We want a pair of pocket fishing pliers for people who fish from the beach, the kayak and small boats. They're tired of carrying three tools. One pair should pull hooks, open split rings, close the crimp sleeves on a leader, bend hook wire and cut braid, all with one wet hand. It sells in tackle shops in the middle of the price range, so cost counts, but a flimsy tool would come straight back. Plan on 60,000 a year.

It has to disappear into a pocket: no more than 170 mm long, 55 wide and 15 thick, and under 100 g. It should spring open by itself to at least 12 mm at the tips, with the handles no more than 80 mm across where the hand squeezes, and need less than 5 N there to hold shut. In the pocket it must lock shut, tips no more than 1 mm apart, and the same hand must work the lock with under 5 N. It should handle split rings down to 2.5 mm inside, sleeves that finish at 1 and 1.5 mm, hook wire of 0.7 and 1 mm, and braid up to 30 kg. A strong hand gives about 200 N with the work at the tips and 300 N when crimping or cutting, and nothing may bend for good. People will hang it on a 2.5 mm cord and tug it with 100 N. It lives in salt water, gets a rinse if it's lucky, and sees 3,000 squeezes a season for three or four seasons.

We're an ordinary hand-tool maker: machining, presses, moulding, heat treatment, grinding, wire forming and assembly in house, with the usual forgers, casters, platers, sintering firms and fastener suppliers nearby.

**Design reasoning**

## What the hand does to the jaws

I take the squeeze at 70 mm behind the pivot, the middle of the palm. With the tips 45 mm ahead and the cutter close in, the brief's forces become:

- Tips, 200 N: 200 × 70 / 45 = 311 N.
- Larger sleeve, 32.8 mm ahead, 300 N: 640 N.
- Cutter, 16.7 to 7.6 mm ahead, 300 N: 1,260 to 2,760 N. The pivot then carries up to 2,760 + 300 = 3,060 N.

The pocket limits pull the other way: thin, light and short.

## Two plates that must become one nose

| Choice | Taken | Alternative | Why it loses |
|---|---|---|---|
| Body | Two crossed plates from 3 mm steel strip, noses joggled | Half-lapped halves from 6 mm strip | A 2.9 mm half weighs about 30 g. Doubling all but the laps adds nearly 50 g, to about 130 g |
| Body material | Hardened stainless | Aluminium | At the larger seat, 311 N × 12.2 mm on a 3 × 3.6 mm section is 585 MPa, above the yield of strong aluminium alloys. The nose must grow, and the cutter needs steel inserts |
| Cutter | Blades that cross | Edges that meet | Meeting edges must bottom exactly when the tips do. Crossing ones overlap by 2.4 mm and need no such match |
| Return | Wire torsion spring | Compression spring between the shanks | The gap there grows from 8 mm to between 16 and 24, so the spring would be two to three times its shut length and tend to buckle |
| Lock | Thumb latch by the pivot | Loop at the handle ends | A loop there holds the tips more closely, but the squeezing hand must let go to reach it |

Flat plates would leave the tips nearly 3 mm apart sideways. Each nose is therefore joggled by 1.4 mm between 20 and 26.6 mm ahead of the pivot, which brings both into one plane. Behind the joggle the plates stay in their own layers, where blades can cross.

## Four jobs for the jaws besides cutting

Both tips are thinned to 1.5 mm or less. The lower one ends about 1.5 by 0.8 mm, 1.7 mm across its diagonal, so it enters a 2.5 mm ring. The upper jaw hangs a 1.7 mm tooth over it, with 0.15 mm between them, to part the turns. Behind the tips, eight meshing serrations hold hooks. Next come round seats of 1 and 1.5 mm for sleeves. The jaw faces fall away behind the serrations, by 0.15 mm at the blades, so the tips and serrations meet first.

Slots of 0.8 and 1.2 mm in the lower jaw's outer edge take the two hook wires. They are only about 0.5 and 0.7 mm deep, because they cost strength: 1.7 mm deep, the narrow one would see an estimated 1,600 MPa at its root when crimping, above the steel's yield near 1,400.

## Keeping the blades touching

Braid slips between blades that part. Each inner face leans 0.15° toward the other ahead of the pivot, and a disc spring under the screw's head presses the halves together with 20 N. The edges are left bare, so steel rubs on steel.

The screw's shoulder seats on the rear half. Its length is 3.15 mm: 2.9 for the front half, 0.05 for the face gap and 0.2 for the disc spring. That spring is solid at 0.15, so only 0.05 mm is left. Shoulder length and front half thickness are therefore each held to ±0.01 mm, which is a real grinding cost.

At 3,060 N the screw's 4 mm neck sees 244 MPa of shear. If the shoulder's seat gives no help, its lower end also sees 3,060 × 2.3 mm = 7,040 N mm, or about 1,120 MPa of bending, before counting the notch where the thread starts, which could take it past yield. The screw must therefore be hardened, and be tested with the cutter, and the seat's share of the load must be worked out first.

## Opening and locking

The jaws open 22°. That leaves 15.5 mm between tooth and lower tip, and 71 mm over the handles at the palm. A pin in the rear half meets the end of a groove in the front half, so forcing the handles apart doesn't load the spring.

The spring is 0.8 mm wire, with a coil of 5.5 mm outside in the 8 mm between the shanks. I estimate 124 N mm at the pivot when shut and 41 at the stop, against some 30 of friction.

The latch turns on a rivet in the rear half, and its lug drops into a notch in the front half. The loaded wall is nearly square to the line from lug to rivet, so the spring's pull of about 9 N can't swing the latch out. A wave washer gives the drag that keeps it where the thumb leaves it.

## Making 60,000 a year

| Piece | Material | Process | What it asks of the shape |
|---|---|---|---|
| Two halves | Stainless steel 420 | Progressive die; holes drilled, then reamed or tapped; profiles broached; hardened to about 52 HRC, ground, given a fluoropolymer coat, sharpened | One strip; 3.6 mm punched holes; profiles that run straight through; 0.1 mm to grind |
| Two grips | TPE | Moulded over the primed tang | Parting at mid-plate; crowned faces; alike tangs, so one mould |
| Pivot screw | Stainless steel 420 | Cold headed, slotted, thread rolled, hardened, shoulder ground | Relief behind the shoulder |
| Latch | Stainless steel 420 | Progressive die, hardened | 0.9 mm bend radii in 0.6 mm strip |
| Latch rivet | Stainless steel 304 | Cold headed, tail rolled at assembly | Soft, hollow tail |
| Spring | Stainless spring steel 301 | Wire former | One wire; ends straight until fitted |
| M5 thin nut, 3 × 5 spring pin, M2 washer | Stainless steel | Bought | Standard sizes |
| Disc spring, wave washer | Stainless spring steel 301 | Bought to size and force | Room fixed by ground or headed shoulders |

## Building it up from the rear half

Grips are moulded on first. The stop pin is pressed into the rear half, then the latch and rivet go on, with wave and plain washers behind, and the tail is rolled over. The front half is laid on, followed by disc spring and screw, and the nut locks the screw. Last, the spring's legs are sprung over the shanks until the straight hooks drop in, and their ends are bent over.

## Against the brief

| Target | Verdict |
|---|---|
| 170 × 55 × 15 mm | Met: 152 × 49 × 13 |
| Under 100 g | Met: 80 g |
| Opens 12 mm by itself | Travel met, 15.5 mm. Reaching the stop is to be tested: the spring has only about 11 N mm to spare, and salt in the joint could eat that. If it does, the spring needs more wind-up, for which the 5 N limit below leaves room |
| Handles within 80 mm | Met: 71 mm |
| Held shut under 5 N | Met: 124 / 70 = 1.8 N |
| Locked within 1 mm | Met as drawn, not shown with tolerances: about 0.25 mm with normal play, 0.75 with all play taken up. The tooth still covers the tip. The notch's loaded wall, which bears 14.5 mm from the pivot, stands only 0.08 mm from the lug; 0.1 mm more would let the tips part by 0.75 + 0.1 × 45 / 14.5 = 1.06 mm. Notch, lug and rivet hole may thus err by 0.08 mm together, and their tolerances have yet to be set. Whether the lug drops in freely has to be tested |
| Lock under 5 N, same hand | To be tested; 2 to 3 N estimated |
| 2.5 mm split rings | The tip enters; parting the turns is to be tested |
| Sleeves and hook wire | Met on size: seats 1 and 1.5, slots 0.8 and 1.2 mm. Bending wire in slots this shallow is to be tested |
| 30 kg braid | To be tested |
| Pulling hooks, one wet hand | To be tested |
| 200 N at the tips | To be tested; about 900 MPa estimated at the narrow slot's root, and 585 × 2.16 = 1,260 at the larger seat's, against a yield near 1,400 |
| 300 N crimping | Met by estimate, to be tested: the smaller seat is the worse. Its 609 N × 19.9 mm gives about 390 MPa nominal at the narrow slot, and 390 × 2.97 = 1,160 at its root. At the wide slot, 609 N × 22.6 mm gives 410, and 410 × 2.76 = 1,130 at the root. Yield is near 1,400 |
| 300 N cutting | To be tested |
| 100 N on a 2.5 mm cord | Met: 3.2 mm steel eye; 100 / (2 × 1.4 × 2.9) = 12 MPa |
| Salt water | Open, and to be tested: bare edges, pivot, latch and stop pin will stain without rinsing and oil, which the brief doesn't promise. Either they get a more resistant steel or a protective finish, or the buyer accepts the stains; we have no answer yet |
| Three or four seasons | To be tested |
| Middle price | Not costed |

Deeper wire slots would hold the wire better at the price of a small dent at their roots, but the brief lets nothing bend for good. Both are therefore shallow enough to keep their roots below yield with the full 300 N squeeze on either seat; the wire sits less deep. If tests show the jaw itself taking a set, thicker strip is the remedy, and there are 20 g in hand for it.

Release waits for the tests above, and for the costing and the other points still open.

design.py (build123d, millimetres) builds the pieces and their assembly, and ends with product, the parts list, where each made piece names the folder of its shop programs. Its other words: bodies: what moves as one, the first standing still; joins: how the copies of a body hold; joints: a tree, each at 0 in the pose drawn; after: joints that move first; holds_by: the pair that keeps a setting, or hand, or load; flexible: thin and springy; stops: copies that meet at the end of a range; springs: their two ends; order: each copy with the way it comes from, and how far; show: about six seconds of the product at work; stands: false if it is held, hung or bolted down; set: formed after fitting; in_place: wound, tied or threaded where it sits; yearly: how many are made in a year; spec: the ratings, loads, sizes and flows of such a product; tolerances: datums, sizes and fits that matter, by piece.

FILE: design.py
from math import asin, degrees, radians, sin, tan

from build123d import *


# Halves: pivot at the origin, inner face on z = 0, jaw face on y = 0, tang toward +y
STRIP, GRIND = 3, 0.1  # strip, and what is ground off its inner face
PLATE = STRIP - GRIND
JOGGLE = PLATE - STRIP / 2  # brings both noses into one plane
JOGGLE_X, GROUND_X = -20, -19.2
JOGGLE_ANGLE, JOGGLE_R = 12, 5
TIP_X, TOOTH_H, TOOTH_GAP = -45, 1.7, 0.15
TIP_R = 0.15  # kept small, so that a ring's inner turn lies on the flat beside the tooth
TIP_T, TIP_TAPER = 1.5, 10  # the tips are thinned from both sides, to enter small rings
BLADE_TIP, BLADE_ROOT, BLADE_LAP, EDGE_ANGLE = -16.7, -7.6, 1.2, 66
BEVEL_W = PLATE / tan(radians(EDGE_ANGLE))
SET_ANGLE = 0.15  # ahead of the pivot each inner face leans toward the other, so that the bare edges rub as they cross
FACE_GAP = 0.05  # what coats and set leave between the inner faces at the pivot
JAW_RELIEF = 0.15  # the jaw face falls away behind the serrations, so that these and the tips meet first
CORNER_R = 0.6  # inside corners of jaw and latch notch
SEATS = [(-34.5, 1), (-32.8, 1.5)]  # crimp seats: x, diameter
SERRATION_X, SERRATION_PITCH, SERRATIONS = -43, 0.8, 8
SERRATION_END = SERRATION_X + SERRATIONS * SERRATION_PITCH
SERRATION_H, SERRATION_R = 0.2, 0.3
SLOTS = [(-14.6, -7.8, 0.8), (-11.9, -8.35, 1.2)]  # x, y of the round end, width; shallow, to keep their roots below yield
BORE = 6  # reamed
THREAD, THREAD_PITCH = 5, 0.8  # ISO metric M5
SHANK_Y, SHANK_END = 4, 45.3
KEY_HOLES, KEY_D = [(25, 9), (39, 10.5), (56, 17.3), (94, 14.6)], 3.6  # punched; the grip keys through them
LANYARD, LANYARD_D = (99.6, 9.7), 3.2

# Pivot: the screw's shoulder seats on the rear half, the nut locks it, and a disc spring under the head presses the blades together
HEAD_D, HEAD_CHAMFER, DRIVE_W, DRIVE_ANGLE = 9, 0.3, 1.2, 17  # slot for an ISO 2380 blade, 1 mm thick
HEAD_H, DRIVE_DEPTH, SCREW_L = 2.5, 1.2, 9.2
DISC_D, DISC_BORE, DISC_T, DISC_H = 8.8, 6.4, 0.15, 0.2  # 0.4 free; it presses with 20 N, and is solid 0.05 further on
SHOULDER_D, SHOULDER_L = BORE - 0.1, FACE_GAP + PLATE + DISC_H
STACK_TOL = 0.01  # plus or minus, on the shoulder's length and the front half's thickness, so that the disc spring stays off solid
NECK_D, NECK_L, NECK_R = 4, THREAD_PITCH, 0.25  # the thread's relief, and the screw's fillets
NUT_AF, NUT_H = 8, 2.5  # ISO 4035 M5

# Opening stop: a pin in the rear half runs in a blind groove in the front half's inner face
OPENING, STOP_R = 22, 6.5
PIN_D, PIN_L, PIN_WALL, PIN_PROUD = 3, 5, 0.6, 1.6  # ISO 8752
PIN_AT = Vector(STOP_R, 0).rotate(Axis.Z, OPENING / 2)
GROOVE_W, GROOVE_DEPTH = PIN_D + 0.4, PIN_PROUD + 0.2
GROOVE_START = degrees((GROOVE_W - PIN_D) / 2 / STOP_R) - OPENING / 2  # this end meets the pin; the other stays clear of it

# Latch: along x from its rivet, over the rear half's inner face
RIVET_X, RIVET_Y, LATCH_ANGLE, LATCH_SWING = 13.3, 5.6, 47, 21
LATCH_PLACE = Pos(RIVET_X, -RIVET_Y) * Rot(0, 0, LATCH_ANGLE)
LATCH_L, LATCH_W, LATCH_T, LATCH_R = 11, 4.8, 0.6, 0.9
STEP_X, STEP_ANGLE, STEP = 3.5, 30, 1  # the arm steps up, clear of the rear half
LUG_X, LUG_W = 7.2, 2.2
LUG_Y = LATCH_W / 2 + LATCH_R  # the lug's bend starts outside the arm's edge
LUG_H, LUG_HOOK, THUMB_H, THUMB_R = 3.9, 0.4, 5, 0.6
NOTCH_MOUTH, NOTCH_FLOOR = LATCH_W / 2 + 0.05, LUG_Y + LATCH_T + 0.4

# Latch rivet: two flats on its shoulder key it to the latch, and end the swing both ways in the rear half's hole.
# The hollow tail is rolled over a washer that seats on the shoulder, whose length so fixes the wave washer's squeeze.
RIVET_HEAD_D, RIVET_HEAD_H, RIVET_RIM = 4.8, 1.4, 0.4
RIVET_HOLE, RIVET_HOLE_AF = 3.2, 2.4
RIVET_D, RIVET_AF = RIVET_HOLE - 0.1, RIVET_HOLE_AF - 0.1
FLAT_PLAY = degrees(asin(RIVET_HOLE_AF / RIVET_D) - asin(RIVET_AF / RIVET_D))
FLAT_ANGLES = (-LATCH_ANGLE, LATCH_SWING - FLAT_PLAY - LATCH_ANGLE)  # walls of the rear half's hole: shut, and parked
TAIL_BORE, ROLL_D, ROLL_H = 1.3, 3.3, 0.4
WAVE_BORE, WAVE_D, WAVE_T, WAVE_GAP = 3.2, 8, 0.3, 0.65  # 0.9 free; it presses with 50 N, and the latch drags with 3
RIVET_DEPTH = PLATE + WAVE_GAP
WASHER_BORE, WASHER_D, WASHER_H = 2.2, 5, 0.3  # ISO 7089 M2

# Spring: one leg runs over each outer face and hooks through the shank
WIRE, COIL_R, COIL_X = 0.8, 2.35, 28.5
LEG_ANGLE, LEG_R, LEG_BOW, HOOK_HOLE = 23, 45, 19, 1.2
COILS, LEG_Z, HOOK_R = 9.5 - LEG_ANGLE / 180, PLATE + 1.1, 1.2
LEG_ROOT = Vector(COIL_X, 0) + Vector(0, COIL_R).rotate(Axis.Z, LEG_ANGLE)
LEG_END = LEG_ROOT + Vector(2 * LEG_R * sin(radians(LEG_BOW / 2)), 0).rotate(Axis.Z, LEG_ANGLE - LEG_BOW / 2)
HOOK_AT = LEG_END + Vector(HOOK_R, 0).rotate(Axis.Z, LEG_ANGLE - LEG_BOW)
TOE_Z, TOE_ANGLE, TOE_L = 0.3, 50, 0.6  # each hook goes in straight, and its end is then bent over into a toe
TOE = Plane(Pos(HOOK_AT) * Rot(0, 0, LEG_ANGLE - LEG_BOW) * Pos(0, HOOK_R, TOE_Z) * Rot(TOE_ANGLE, 0, 0) * Pos(0, -HOOK_R))
STRAIGHT_Z = TOE_Z - radians(TOE_ANGLE) * HOOK_R - TOE_L
WIND_UP = 98  # with the jaws shut; 80 less at the opening stop, where the spring still presses

# Grip: each corner (x, y, radius) on its rim and on its crest; the fine grain is left smooth
GRIP_CORNERS = [
    ((19.5, 5.7, 1.2), (21.5, 9, 0.6)),  # along the shank
    ((39.5, 5.9, 4), (37, 10, 8)),
    ((48, 10.8, 22), (48.5, 15.5, 20)),  # inner sweep
    ((70, 11.1, 200), (70, 15.2, 180)),
    ((91, 8.9, 42), (91, 13, 35)),
    ((105.7, 1.4, 2), (102.5, 6, 0.8)),  # flared end
    ((103.9, 14.2, 30), (101.5, 12, 14)),
    ((96, 23.9, 2.4), (96.5, 17.5, 2)),
    ((89.6, 19.8, 13), (90, 15.7, 14)),
    ((50.5, 25.2, 46), (53, 18.5, 45)),  # palm swell
    ((37.5, 21.7, 8.5), (42, 16.2, 12)),
    ((31.6, 16.2, 15), (33, 12, 16)),  # finger hollow
    ((20.6, 15.5, 8.5), (21, 12, 4)),
    ((16.2, 18.8, 2), (16.4, 16.5, 0.4)),  # finger guard
    ((13.1, 16.7, 1.5), (15.8, 16, 0.4)),
]
GRIP_T = 10
CROWN = [(0, 0), (0.04, 0.33), (0.17, 0.63), (0.39, 0.85), (0.67, 0.96), (1, 1)]  # from rim to crest: share of the way in, and up
DIMPLES, DIMPLE_DEPTH = 8, 0.45
DIMPLE_ROWS = [(2.4, [(54.6, 19.1), (76, 18.6), (97.5, 16.2)]),  # diameter, arc of centres
               (2, [(52, 16.1), (73, 16.1), (93.5, 13.9)]),
               (1.7, [(49.8, 13.9), (70, 14), (90.5, 11.9)])]
EYE_D, EYE_DRAFT, EYE_MOUTH_R = LANYARD_D + 0.2, 3, 1.2
LIFT = PLATE / 2 + GRIP_T / 2


def by_latch(x, y, radius=0):
    """A corner of the front half, placed from the shut latch."""
    point = (LATCH_PLACE * Pos(x, y)).position
    return point.X, point.Y, radius


def serrations(side):
    """Corners of a jaw's teeth; those of the other side mesh with them."""
    peaks = [(SERRATION_X + (k + 0.5) * SERRATION_PITCH / 2, side * (-1) ** k * SERRATION_H / 2, SERRATION_R) for k in range(2 * SERRATIONS)]
    return [(SERRATION_X, 0, SERRATION_R / 2), *peaks, (SERRATION_END, 0, SERRATION_R / 2)]


# Outline of the halves, clockwise from the serrations: corners (x, y, radius)
BLADE = [(BLADE_TIP, -JAW_RELIEF, CORNER_R), (BLADE_TIP, BLADE_LAP, 0)]  # the rear half's blade is the same
HEEL = [(BLADE_ROOT, BLADE_LAP, 1.5), (0.6, 11.2, 8.5), (33, 14.7, 12)]
TANG_OUTER = [(43, 20.5, 15), (58, 22.6, 60), (88, 18.6, 30), (96.5, 20, 2.5)]
TANG_INNER = [(104, 8.5, 2.5), (100, 5.5, 2.5), (91, 10.8, 20), (70, 12.5, 100), (SHANK_END, 12.5, 2.5)]
SHANK = [(SHANK_END, SHANK_Y, 2)]
THROAT = [(18, SHANK_Y, 1.5)]
RELIEF = [(24, SHANK_Y, 20), (19.1, 4.7, 0.5)]  # room for the thumb fold
NOTCH = [by_latch(LUG_X + LUG_W + 0.8, NOTCH_MOUTH, 0.3), by_latch(LUG_X + LUG_W + 0.25, NOTCH_FLOOR, CORNER_R),
         by_latch(LUG_X - 0.59, NOTCH_FLOOR, CORNER_R), by_latch(LUG_X + 0.31, NOTCH_MOUTH, 0.3)]  # its walls follow the lug's swing; the last one holds the jaws shut
CATCH = [by_latch(5.5, NOTCH_MOUTH, 0.5), (14.4, 1.2, 0.8)]
BACK = [(2.6, -8.4, 18), (-5.3, -9.7, 10)]
PLAIN_TIP = [(-35, -4, 30), (TIP_X, -0.8, 0.3), (TIP_X, 0, TIP_R)]
RING_TOOTH = [(-47.1, -1.6, 0.4), (-46.4, 0.4, 4), (TIP_X - TOOTH_GAP, TOOTH_H, 0), (TIP_X - TOOTH_GAP, 0, TIP_R + TOOTH_GAP)]


def outline(corners):
    with BuildSketch() as sketch:
        with BuildLine():
            FilletPolyline([c[:2] for c in corners], radius=[c[2] for c in corners], close=True)
        make_face()
    return sketch.sketch


def bent_strip(middle, thickness, inner_radius):
    """The section of a strip that is bent along its middle line."""
    with BuildSketch() as sketch:
        with BuildLine() as path:
            FilletPolyline(middle, radius=inner_radius + thickness / 2)
        trace(path.line, thickness)
    return sketch.sketch


def rivet_hole(*angles):
    """A hole with two flats; a second angle opens it, so that the rivet turns that far in it."""
    with BuildSketch() as sketch:
        for angle in angles:
            Rectangle(2 * RIVET_HOLE, RIVET_HOLE_AF, rotation=angle)
        Circle(RIVET_HOLE / 2, mode=Mode.INTERSECT)
    return sketch.sketch


def half(throat, nose):
    nose_x = JOGGLE_X - JOGGLE / tan(radians(JOGGLE_ANGLE))
    with BuildPart() as part:
        with BuildSketch():
            add(outline(BLADE + HEEL + TANG_OUTER + TANG_INNER + SHANK + throat + BACK + nose))
        extrude(amount=STRIP, both=True)
        with BuildSketch(Plane.XZ):  # joggled strip, ground on its inner face with the blade's set
            add(bent_strip([(-60, 0), (nose_x, 0), (JOGGLE_X, JOGGLE), (120, JOGGLE)], STRIP, JOGGLE_R))
            Polygon((GROUND_X, -STRIP), (130, -STRIP), (130, 0), (0, 0), (GROUND_X, GROUND_X * tan(radians(SET_ANGLE))), align=None, mode=Mode.SUBTRACT)
        extrude(amount=30, both=True, mode=Mode.INTERSECT)
        for turn in (0, 180):  # thinned tip
            split(bisect_by=Plane(Rot(turn, 0, 0) * Pos(TIP_X, 0, TIP_T / 2) * Rot(0, -TIP_TAPER, 0)), keep=Keep.BOTTOM)
        with Locations(KEY_HOLES):
            Hole(KEY_D / 2)
        with Locations(LANYARD):
            Hole(LANYARD_D / 2)
        with Locations(HOOK_AT):
            Hole(HOOK_HOLE / 2)
        for x, d in SEATS:
            with Locations((x, 0)):
                Hole(d / 2)
        with BuildSketch(Plane.YZ.offset(BLADE_ROOT - BEVEL_W)) as bevel, Locations((BLADE_LAP, 0)):  # bevel, with a round run-out
            Polygon((0, 0), (0, PLATE), (-BEVEL_W, PLATE), align=None)
        extrude(amount=BLADE_TIP - BLADE_ROOT, mode=Mode.SUBTRACT)
        revolve(bevel.sketch, Axis((BLADE_ROOT - BEVEL_W, BLADE_LAP), (0, 0, 1)), 180, mode=Mode.SUBTRACT)
    return part.part


def make_front_half():
    with BuildPart() as part:
        add(half(RELIEF + NOTCH + CATCH, PLAIN_TIP + serrations(1)))
        Hole(BORE / 2)
        with BuildSketch():
            for x, y, width in SLOTS:
                SlotCenterPoint((x, y - 2), (x, y), width)
        extrude(amount=STRIP, both=True, mode=Mode.SUBTRACT)
        with BuildSketch():  # stop groove
            SlotArc(Edge.make_circle(STOP_R, start_angle=GROOVE_START, end_angle=GROOVE_START + OPENING), GROOVE_W)
        extrude(amount=GROOVE_DEPTH, mode=Mode.SUBTRACT)
    return part.part


def make_rear_half():
    with BuildPart() as part:
        add(half(THROAT, RING_TOOTH + serrations(-1)))
        Hole(THREAD / 2)
        with Locations((PIN_AT.X, -PIN_AT.Y)):
            Hole(PIN_D / 2)
        with BuildSketch(), Locations((RIVET_X, RIVET_Y)):
            add(rivet_hole(*FLAT_ANGLES))
        extrude(amount=STRIP, mode=Mode.SUBTRACT)
    return part.part


def grip_body():
    """The grip before the tang takes its room."""
    with BuildPart() as part:
        for inward, up in CROWN:
            with BuildSketch(Plane.XY.offset(up * GRIP_T / 2)):
                add(outline([tuple(a + (b - a) * inward for a, b in zip(rim, crest)) for rim, crest in GRIP_CORNERS]))
        skin = loft()
        for d, arc in DIMPLE_ROWS:
            ball = (d * d / 4 + DIMPLE_DEPTH ** 2) / (2 * DIMPLE_DEPTH)
            row = Edge.make_three_point_arc(*arc)
            spots = [skin.find_intersection_points(Axis(row @ (k / (DIMPLES - 1)), (0, 0, 1)))[-1] for k in range(DIMPLES)]
            with Locations(*[point + normal * (ball - DIMPLE_DEPTH) for point, normal in spots]):
                Sphere(ball, rotation=(0, -90, 0), mode=Mode.SUBTRACT)
        with BuildSketch(Plane(LANYARD, x_dir=(1, 0, 0), z_dir=(0, -1, 0))):  # lanyard eye, drafted, with a round mouth
            with BuildLine():
                wall = PolarLine((EYE_D / 2, 0), GRIP_T / 2 - EYE_MOUTH_R + 0.2, 90 - EYE_DRAFT)
                mouth = JernArc(wall @ 1, wall % 1, EYE_MOUTH_R, -75)
                Polyline(mouth @ 1, (0, GRIP_T), (0, 0), wall @ 0)
            make_face()
        revolve(axis=Axis(LANYARD, (0, 0, 1)), mode=Mode.SUBTRACT)
        mirror(about=Plane.XY)  # the back is dimpled like the front
    return Pos(0, 0, PLATE / 2) * part.part


def make_grip():
    with BuildPart() as part:
        add(grip_body())
        add(make_front_half(), mode=Mode.SUBTRACT)  # both tangs are alike
    return part.part


def make_latch():
    eye_z = LATCH_T / 2
    arm_x, arm_z = STEP_X + STEP / tan(radians(STEP_ANGLE)), eye_z + STEP
    fold_x, lug_y = LATCH_L - LATCH_T / 2, LUG_Y + LATCH_T / 2
    with BuildPart() as part:
        with BuildSketch(Plane.XZ):  # stepped arm and thumb fold
            add(bent_strip([(0, eye_z), (STEP_X, eye_z), (arm_x, arm_z), (fold_x, arm_z), (fold_x, THUMB_H)], LATCH_T, LATCH_R))
        extrude(amount=LATCH_W / 2, both=True)
        fillet(part.edges().filter_by(Axis.X).group_by(Axis.Z)[-1], THUMB_R)
        with BuildSketch(Plane.YZ.offset(LUG_X)):  # lug
            add(bent_strip([(0, arm_z), (lug_y, arm_z), (lug_y, LUG_H)], LATCH_T, LATCH_R))
        extrude(amount=LUG_W, dir=(1, 0, 0))
        with BuildSketch():  # its hooked flank lies square to the pull, so the spring can't cam it out
            Polygon((LUG_X, LATCH_W / 2), (LUG_X + LUG_HOOK, LATCH_W / 2), (LUG_X, LUG_Y), align=None)
        extrude(amount=LUG_H, mode=Mode.SUBTRACT)
        with Locations((0, 0, eye_z)):
            Cylinder(LATCH_W / 2, LATCH_T)
        extrude(rivet_hole(0), LATCH_T, mode=Mode.SUBTRACT)
    return part.part


def make_rivet():
    roll_z = -RIVET_DEPTH - WASHER_H
    with BuildPart() as part:
        with BuildSketch(Plane.XZ):  # rolled tail, shoulder and domed head
            with BuildLine():
                side = Polyline((0, LATCH_T + RIVET_HEAD_H), (0, -RIVET_DEPTH), (TAIL_BORE / 2, -RIVET_DEPTH), (TAIL_BORE / 2, roll_z - ROLL_H),
                                (ROLL_D / 2, roll_z - ROLL_H), (ROLL_D / 2, roll_z), (WASHER_BORE / 2, roll_z), (WASHER_BORE / 2, -RIVET_DEPTH),
                                (RIVET_D / 2, -RIVET_DEPTH), (RIVET_D / 2, LATCH_T), (RIVET_HEAD_D / 2, LATCH_T), (RIVET_HEAD_D / 2, LATCH_T + RIVET_RIM))
                TangentArc(side @ 0, side @ 1, tangent=(1, 0))
            make_face()
        revolve()
        fillet(part.edges().group_by(Axis.Z)[0], ROLL_H / 2)
        with BuildSketch(Plane.XY.offset(LATCH_T)), GridLocations(0, RIVET_AF + RIVET_D, 1, 2):  # flats
            Rectangle(RIVET_D, RIVET_D)
        extrude(amount=-LATCH_T - RIVET_DEPTH, mode=Mode.SUBTRACT)
    return part.part


def make_pivot_screw():
    neck_z = -SHOULDER_L - NECK_L
    with BuildPart() as part:
        with BuildSketch(Plane.XZ):  # thread, neck, shoulder and head
            add(outline([(0, -SCREW_L, 0), (THREAD / 2, -SCREW_L, 0), (THREAD / 2, neck_z, 0), (NECK_D / 2, neck_z, 0), (NECK_D / 2, -SHOULDER_L, NECK_R),
                         (SHOULDER_D / 2, -SHOULDER_L, 0), (SHOULDER_D / 2, 0, NECK_R), (HEAD_D / 2, 0, 0), (HEAD_D / 2, HEAD_H, 0), (0, HEAD_H, 0)]))
        revolve()
        chamfer(part.edges().sort_by(Axis.Z)[-1], HEAD_CHAMFER)
        with BuildSketch(Plane.XY.offset(HEAD_H)):
            Rectangle(2 * HEAD_D, DRIVE_W)
        extrude(amount=-DRIVE_DEPTH, mode=Mode.SUBTRACT)
    return part.part


def make_spring(toes_bent=True):
    coil = Pos(COIL_X, 0) * Edge.make_helix(2 * LEG_Z / COILS, LEG_Z, COIL_R, lefthand=True)
    with BuildPart() as part:
        with BuildLine() as path:  # from the middle of the coil to the front hook, and the same turned over
            add(coil)
            leg = Spline(coil @ 1, LEG_END + (0, 0, LEG_Z), tangents=(coil % 1, HOOK_AT - LEG_END))
            hook = TangentArc(leg @ 1, HOOK_AT + (0, 0, LEG_Z - HOOK_R), tangent=leg % 1)
            end = Line(hook @ 1, HOOK_AT + (0, 0, TOE_Z if toes_bent else STRAIGHT_Z))
            if toes_bent:
                TangentArc(end @ 1, TOE.origin, tangent=end % 1)
                end = Line(TOE.origin, TOE.offset(-TOE_L).origin)
            add(path.line.rotate(Axis.X, 180))
        with BuildSketch(Plane(end @ 1, z_dir=end % 1)):
            Circle(WIRE / 2)
        sweep(path=path.wire())
    return part.part


def make_lock_nut():
    with BuildPart() as part:
        with BuildSketch():
            RegularPolygon(NUT_AF / 2, 6, major_radius=False)
        extrude(amount=NUT_H)
        Hole(THREAD / 2)
    return part.part


def make_disc_spring():
    with BuildPart() as part:
        with BuildSketch(Plane.XZ):
            Polygon((DISC_BORE / 2, DISC_H - DISC_T), (DISC_D / 2, 0), (DISC_D / 2, DISC_T), (DISC_BORE / 2, DISC_H), align=None)
        revolve()
    return part.part


def make_stop_pin():
    with BuildPart() as part:
        with BuildSketch():
            Circle(PIN_D / 2)
        extrude(amount=PIN_L)
        chamfer(part.edges().filter_by(GeomType.CIRCLE), PIN_WALL / 2)
        Hole(PIN_D / 2 - PIN_WALL)  # drawn without its slit, which is nearly shut in the hole
    return part.part


def make_wave_washer():
    with BuildPart() as part:
        with BuildSketch(Plane.XZ):  # one bow, as squeezed
            with BuildLine():
                under = SagittaArc((-WAVE_D / 2, 0), (WAVE_D / 2, 0), WAVE_GAP - WAVE_T)
                over = SagittaArc((-WAVE_D / 2, WAVE_T), (WAVE_D / 2, WAVE_T), WAVE_GAP - WAVE_T)
                Line(under @ 0, over @ 0)
                Line(under @ 1, over @ 1)
            make_face()
        extrude(amount=WAVE_D, both=True)
        Cylinder(WAVE_D / 2, WAVE_D, mode=Mode.INTERSECT)
        Hole(WAVE_BORE / 2)
    return part.part


def make_washer():
    with BuildPart() as part:
        with BuildSketch():
            Circle(WASHER_D / 2)
        extrude(amount=WASHER_H)
        Hole(WASHER_BORE / 2)
    return part.part

if __name__ == "__main__":
    middle = Pos(0, 0, LIFT)
    rear, front = middle * Rot(180, 0, 0), middle * Pos(0, 0, FACE_GAP)
    grip = make_grip()
    assembly = Compound(children=[
        rear * make_rear_half(),  # Rear half-1
        front * make_front_half(),  # Front half-1
        rear * grip,  # Grip-1
        front * grip,  # Grip-2
        middle * Pos(PIN_AT.X, PIN_AT.Y, PIN_PROUD - PIN_L) * make_stop_pin(),  # Stop pin-1
        front * Pos(0, 0, PLATE) * make_disc_spring(),  # Disc spring-1
        middle * Pos(0, 0, SHOULDER_L) * Rot(0, 0, DRIVE_ANGLE) * make_pivot_screw(),  # Pivot screw-1
        rear * Pos(0, 0, PLATE) * make_lock_nut(),  # Lock nut-1
        rear * Pos(RIVET_X, RIVET_Y, PLATE) * make_wave_washer(),  # Wave washer-1
        rear * Pos(RIVET_X, RIVET_Y, RIVET_DEPTH) * make_washer(),  # Washer-1
        middle * LATCH_PLACE * make_latch(),  # Latch-1
        middle * LATCH_PLACE * make_rivet(),  # Rivet-1
        middle * Pos(0, 0, FACE_GAP / 2) * make_spring(),  # Spring-1
    ])

UP, DOWN, BEHIND = [0, 0, 1], [0, 0, -1], [1, 0, 0]
product = {
    "name": "Split-ring fishing pliers, 6 inch",
    "yearly": 60000,

    "pieces": {
        "Rear half": {"folder": "rear_half", "material": "stainless steel 420", "finish": "#777d8e paint",
                      "threads": [{"male": False, "d": THREAD, "pitch": THREAD_PITCH, "from": [0, 0, 0], "to": [0, 0, PLATE]}]},
        "Front half": {"folder": "front_half", "material": "stainless steel 420", "finish": "#777d8e paint"},
        "Grip": {"folder": "grip", "material": "TPE", "finish": "#4a5162 plastic"},
        "Pivot screw": {"folder": "pivot_screw", "material": "stainless steel 420", "finish": "stainless steel",
                        "threads": [{"male": True, "d": THREAD, "pitch": THREAD_PITCH, "from": [0, 0, -SHOULDER_L - NECK_L],
                                     "to": [0, 0, -SCREW_L]}]},
        "Latch": {"folder": "latch", "material": "stainless steel 420", "finish": "stainless steel"},
        "Rivet": {"folder": "rivet", "material": "stainless steel 304", "finish": "stainless steel", "set": True},
        "Spring": {"folder": "spring", "material": "stainless spring steel 301", "finish": "stainless steel", "flexible": True, "set": True},
        "Lock nut": {"bought": "ISO4035 M5", "material": "stainless steel 304", "finish": "stainless steel"},
        "Disc spring": {"bought": "disc spring 8.8 x 6.4 x 0.15, free height 0.4, 20 N", "material": "stainless spring steel 301", "finish": "stainless steel"},
        "Stop pin": {"bought": "spring pin ISO 8752 3 x 5", "material": "stainless steel 420", "finish": "stainless steel"},
        "Wave washer": {"bought": "single-wave spring washer 3.2 x 8 x 0.3, free height 0.9, 50 N", "material": "stainless spring steel 301",
                        "finish": "stainless steel"},
        "Washer": {"bought": "ISO7089 M2", "material": "stainless steel 304", "finish": "stainless steel"},
    },
    "bodies": {"rear": ["Rear half-1", "Grip-1"], "front": ["Front half-1", "Grip-2"], "latch": ["Latch-1", "Rivet-1", "Washer-1"]},
    "joins": [["Grip-1", "Rear half-1", "overmould"], ["Grip-2", "Front half-1", "overmould"], ["Rivet-1", "Washer-1", "stake"],
              ["Stop pin-1", "Rear half-1", "press"]],
    "joints": [
        {"name": "latch", "type": "hinge", "on": "rear", "moves": "latch", "at": [RIVET_X, -RIVET_Y, LIFT], "axis": DOWN,
         "range": [0, LATCH_SWING], "holds_by": ["Latch-1", "Rear half-1"]},  # the wave washer presses them together through the rivet
        {"name": "jaws", "type": "hinge", "on": "rear", "moves": "front", "at": [0, 0, LIFT], "axis": UP,
         "range": [0, OPENING], "after": {"latch": LATCH_SWING}},
    ],
    "stops": [{"joint": "jaws", "at": 0, "between": ["Front half-1", "Rear half-1"]},
              {"joint": "jaws", "at": OPENING, "between": ["Front half-1", "Stop pin-1"]},
              {"joint": "latch", "at": 0, "between": ["Latch-1", "Front half-1"]},
              {"joint": "latch", "at": LATCH_SWING, "between": ["Rivet-1", "Rear half-1"]}],
    "springs": [{"copy": "Spring-1", "from": ["rear", [HOOK_AT.X, -HOOK_AT.Y, LIFT]], "to": ["front", [HOOK_AT.X, HOOK_AT.Y, LIFT]]}],
    "order": [
        {"put": ["Rear half-1"]},
        {"put": ["Grip-1"], "in_place": "poured"},  # injection moulded on the tang
        {"put": ["Stop pin-1"], "from": UP, "travel": 10},
        {"put": ["Latch-1"], "from": UP, "travel": 10},
        {"put": ["Rivet-1"], "from": UP, "travel": 12},
        {"put": ["Wave washer-1"], "from": DOWN, "travel": 10},
        {"put": ["Washer-1"], "from": DOWN, "travel": 10},
        {"group": "front", "steps": [{"put": ["Front half-1"]}, {"put": ["Grip-2"], "in_place": "poured"}]},  # moulded likewise
        {"put": ["@front"], "from": UP, "travel": 15},
        {"put": ["Disc spring-1"], "from": UP, "travel": 10},
        {"put": ["Pivot screw-1"], "from": UP, "travel": 15},
        {"put": ["Lock nut-1"], "from": DOWN, "travel": 10},
        {"put": ["Spring-1"], "from": BEHIND, "travel": 25},  # its legs are sprung over the shanks until the straight hooks drop in
    ],
    "show": [{"move": {"latch": LATCH_SWING}, "seconds": 0.8},
             {"move": {"jaws": OPENING}, "seconds": 1}, {"move": {"jaws": 0}, "seconds": 1.2},
             {"move": {"jaws": OPENING}, "seconds": 1}, {"move": {"jaws": 0}, "seconds": 1.2},
             {"move": {"latch": 0}, "seconds": 0.8}],
    "stands": False,
    "tolerances": {
        "Pivot screw": {"datums": [[HEAD_D / 2 - 0.5, 0, 0], [SHOULDER_D / 2, 0, -SHOULDER_L / 2]],
                        "features": [{"at": [SHOULDER_D / 2 - 0.3, 0, -SHOULDER_L], "place": STACK_TOL}]},
        "Front half": {"datums": [[0, BORE, PLATE], [TIP_X + 1, 0, 0]],
                       "features": [{"at": [BORE / 2 + 1, 0, 0], "place": STACK_TOL}]},
    },
    "spec": {"size": [152, 48, None], "grams": 80,
             # A hand's full squeeze, to crimp or cut; with the work at the tips, the noses bear 200
             "loads": [{"on": "Grip-2", "newtons": 300, "way": [0, -1, 0], "at": [70, 22, LIFT + PLATE / 2]},
                       {"on": "Rear half-1", "newtons": 100, "way": BEHIND, "at": [LANYARD[0], -LANYARD[1], LIFT - PLATE / 2]}]},  # a tug on the lanyard
}
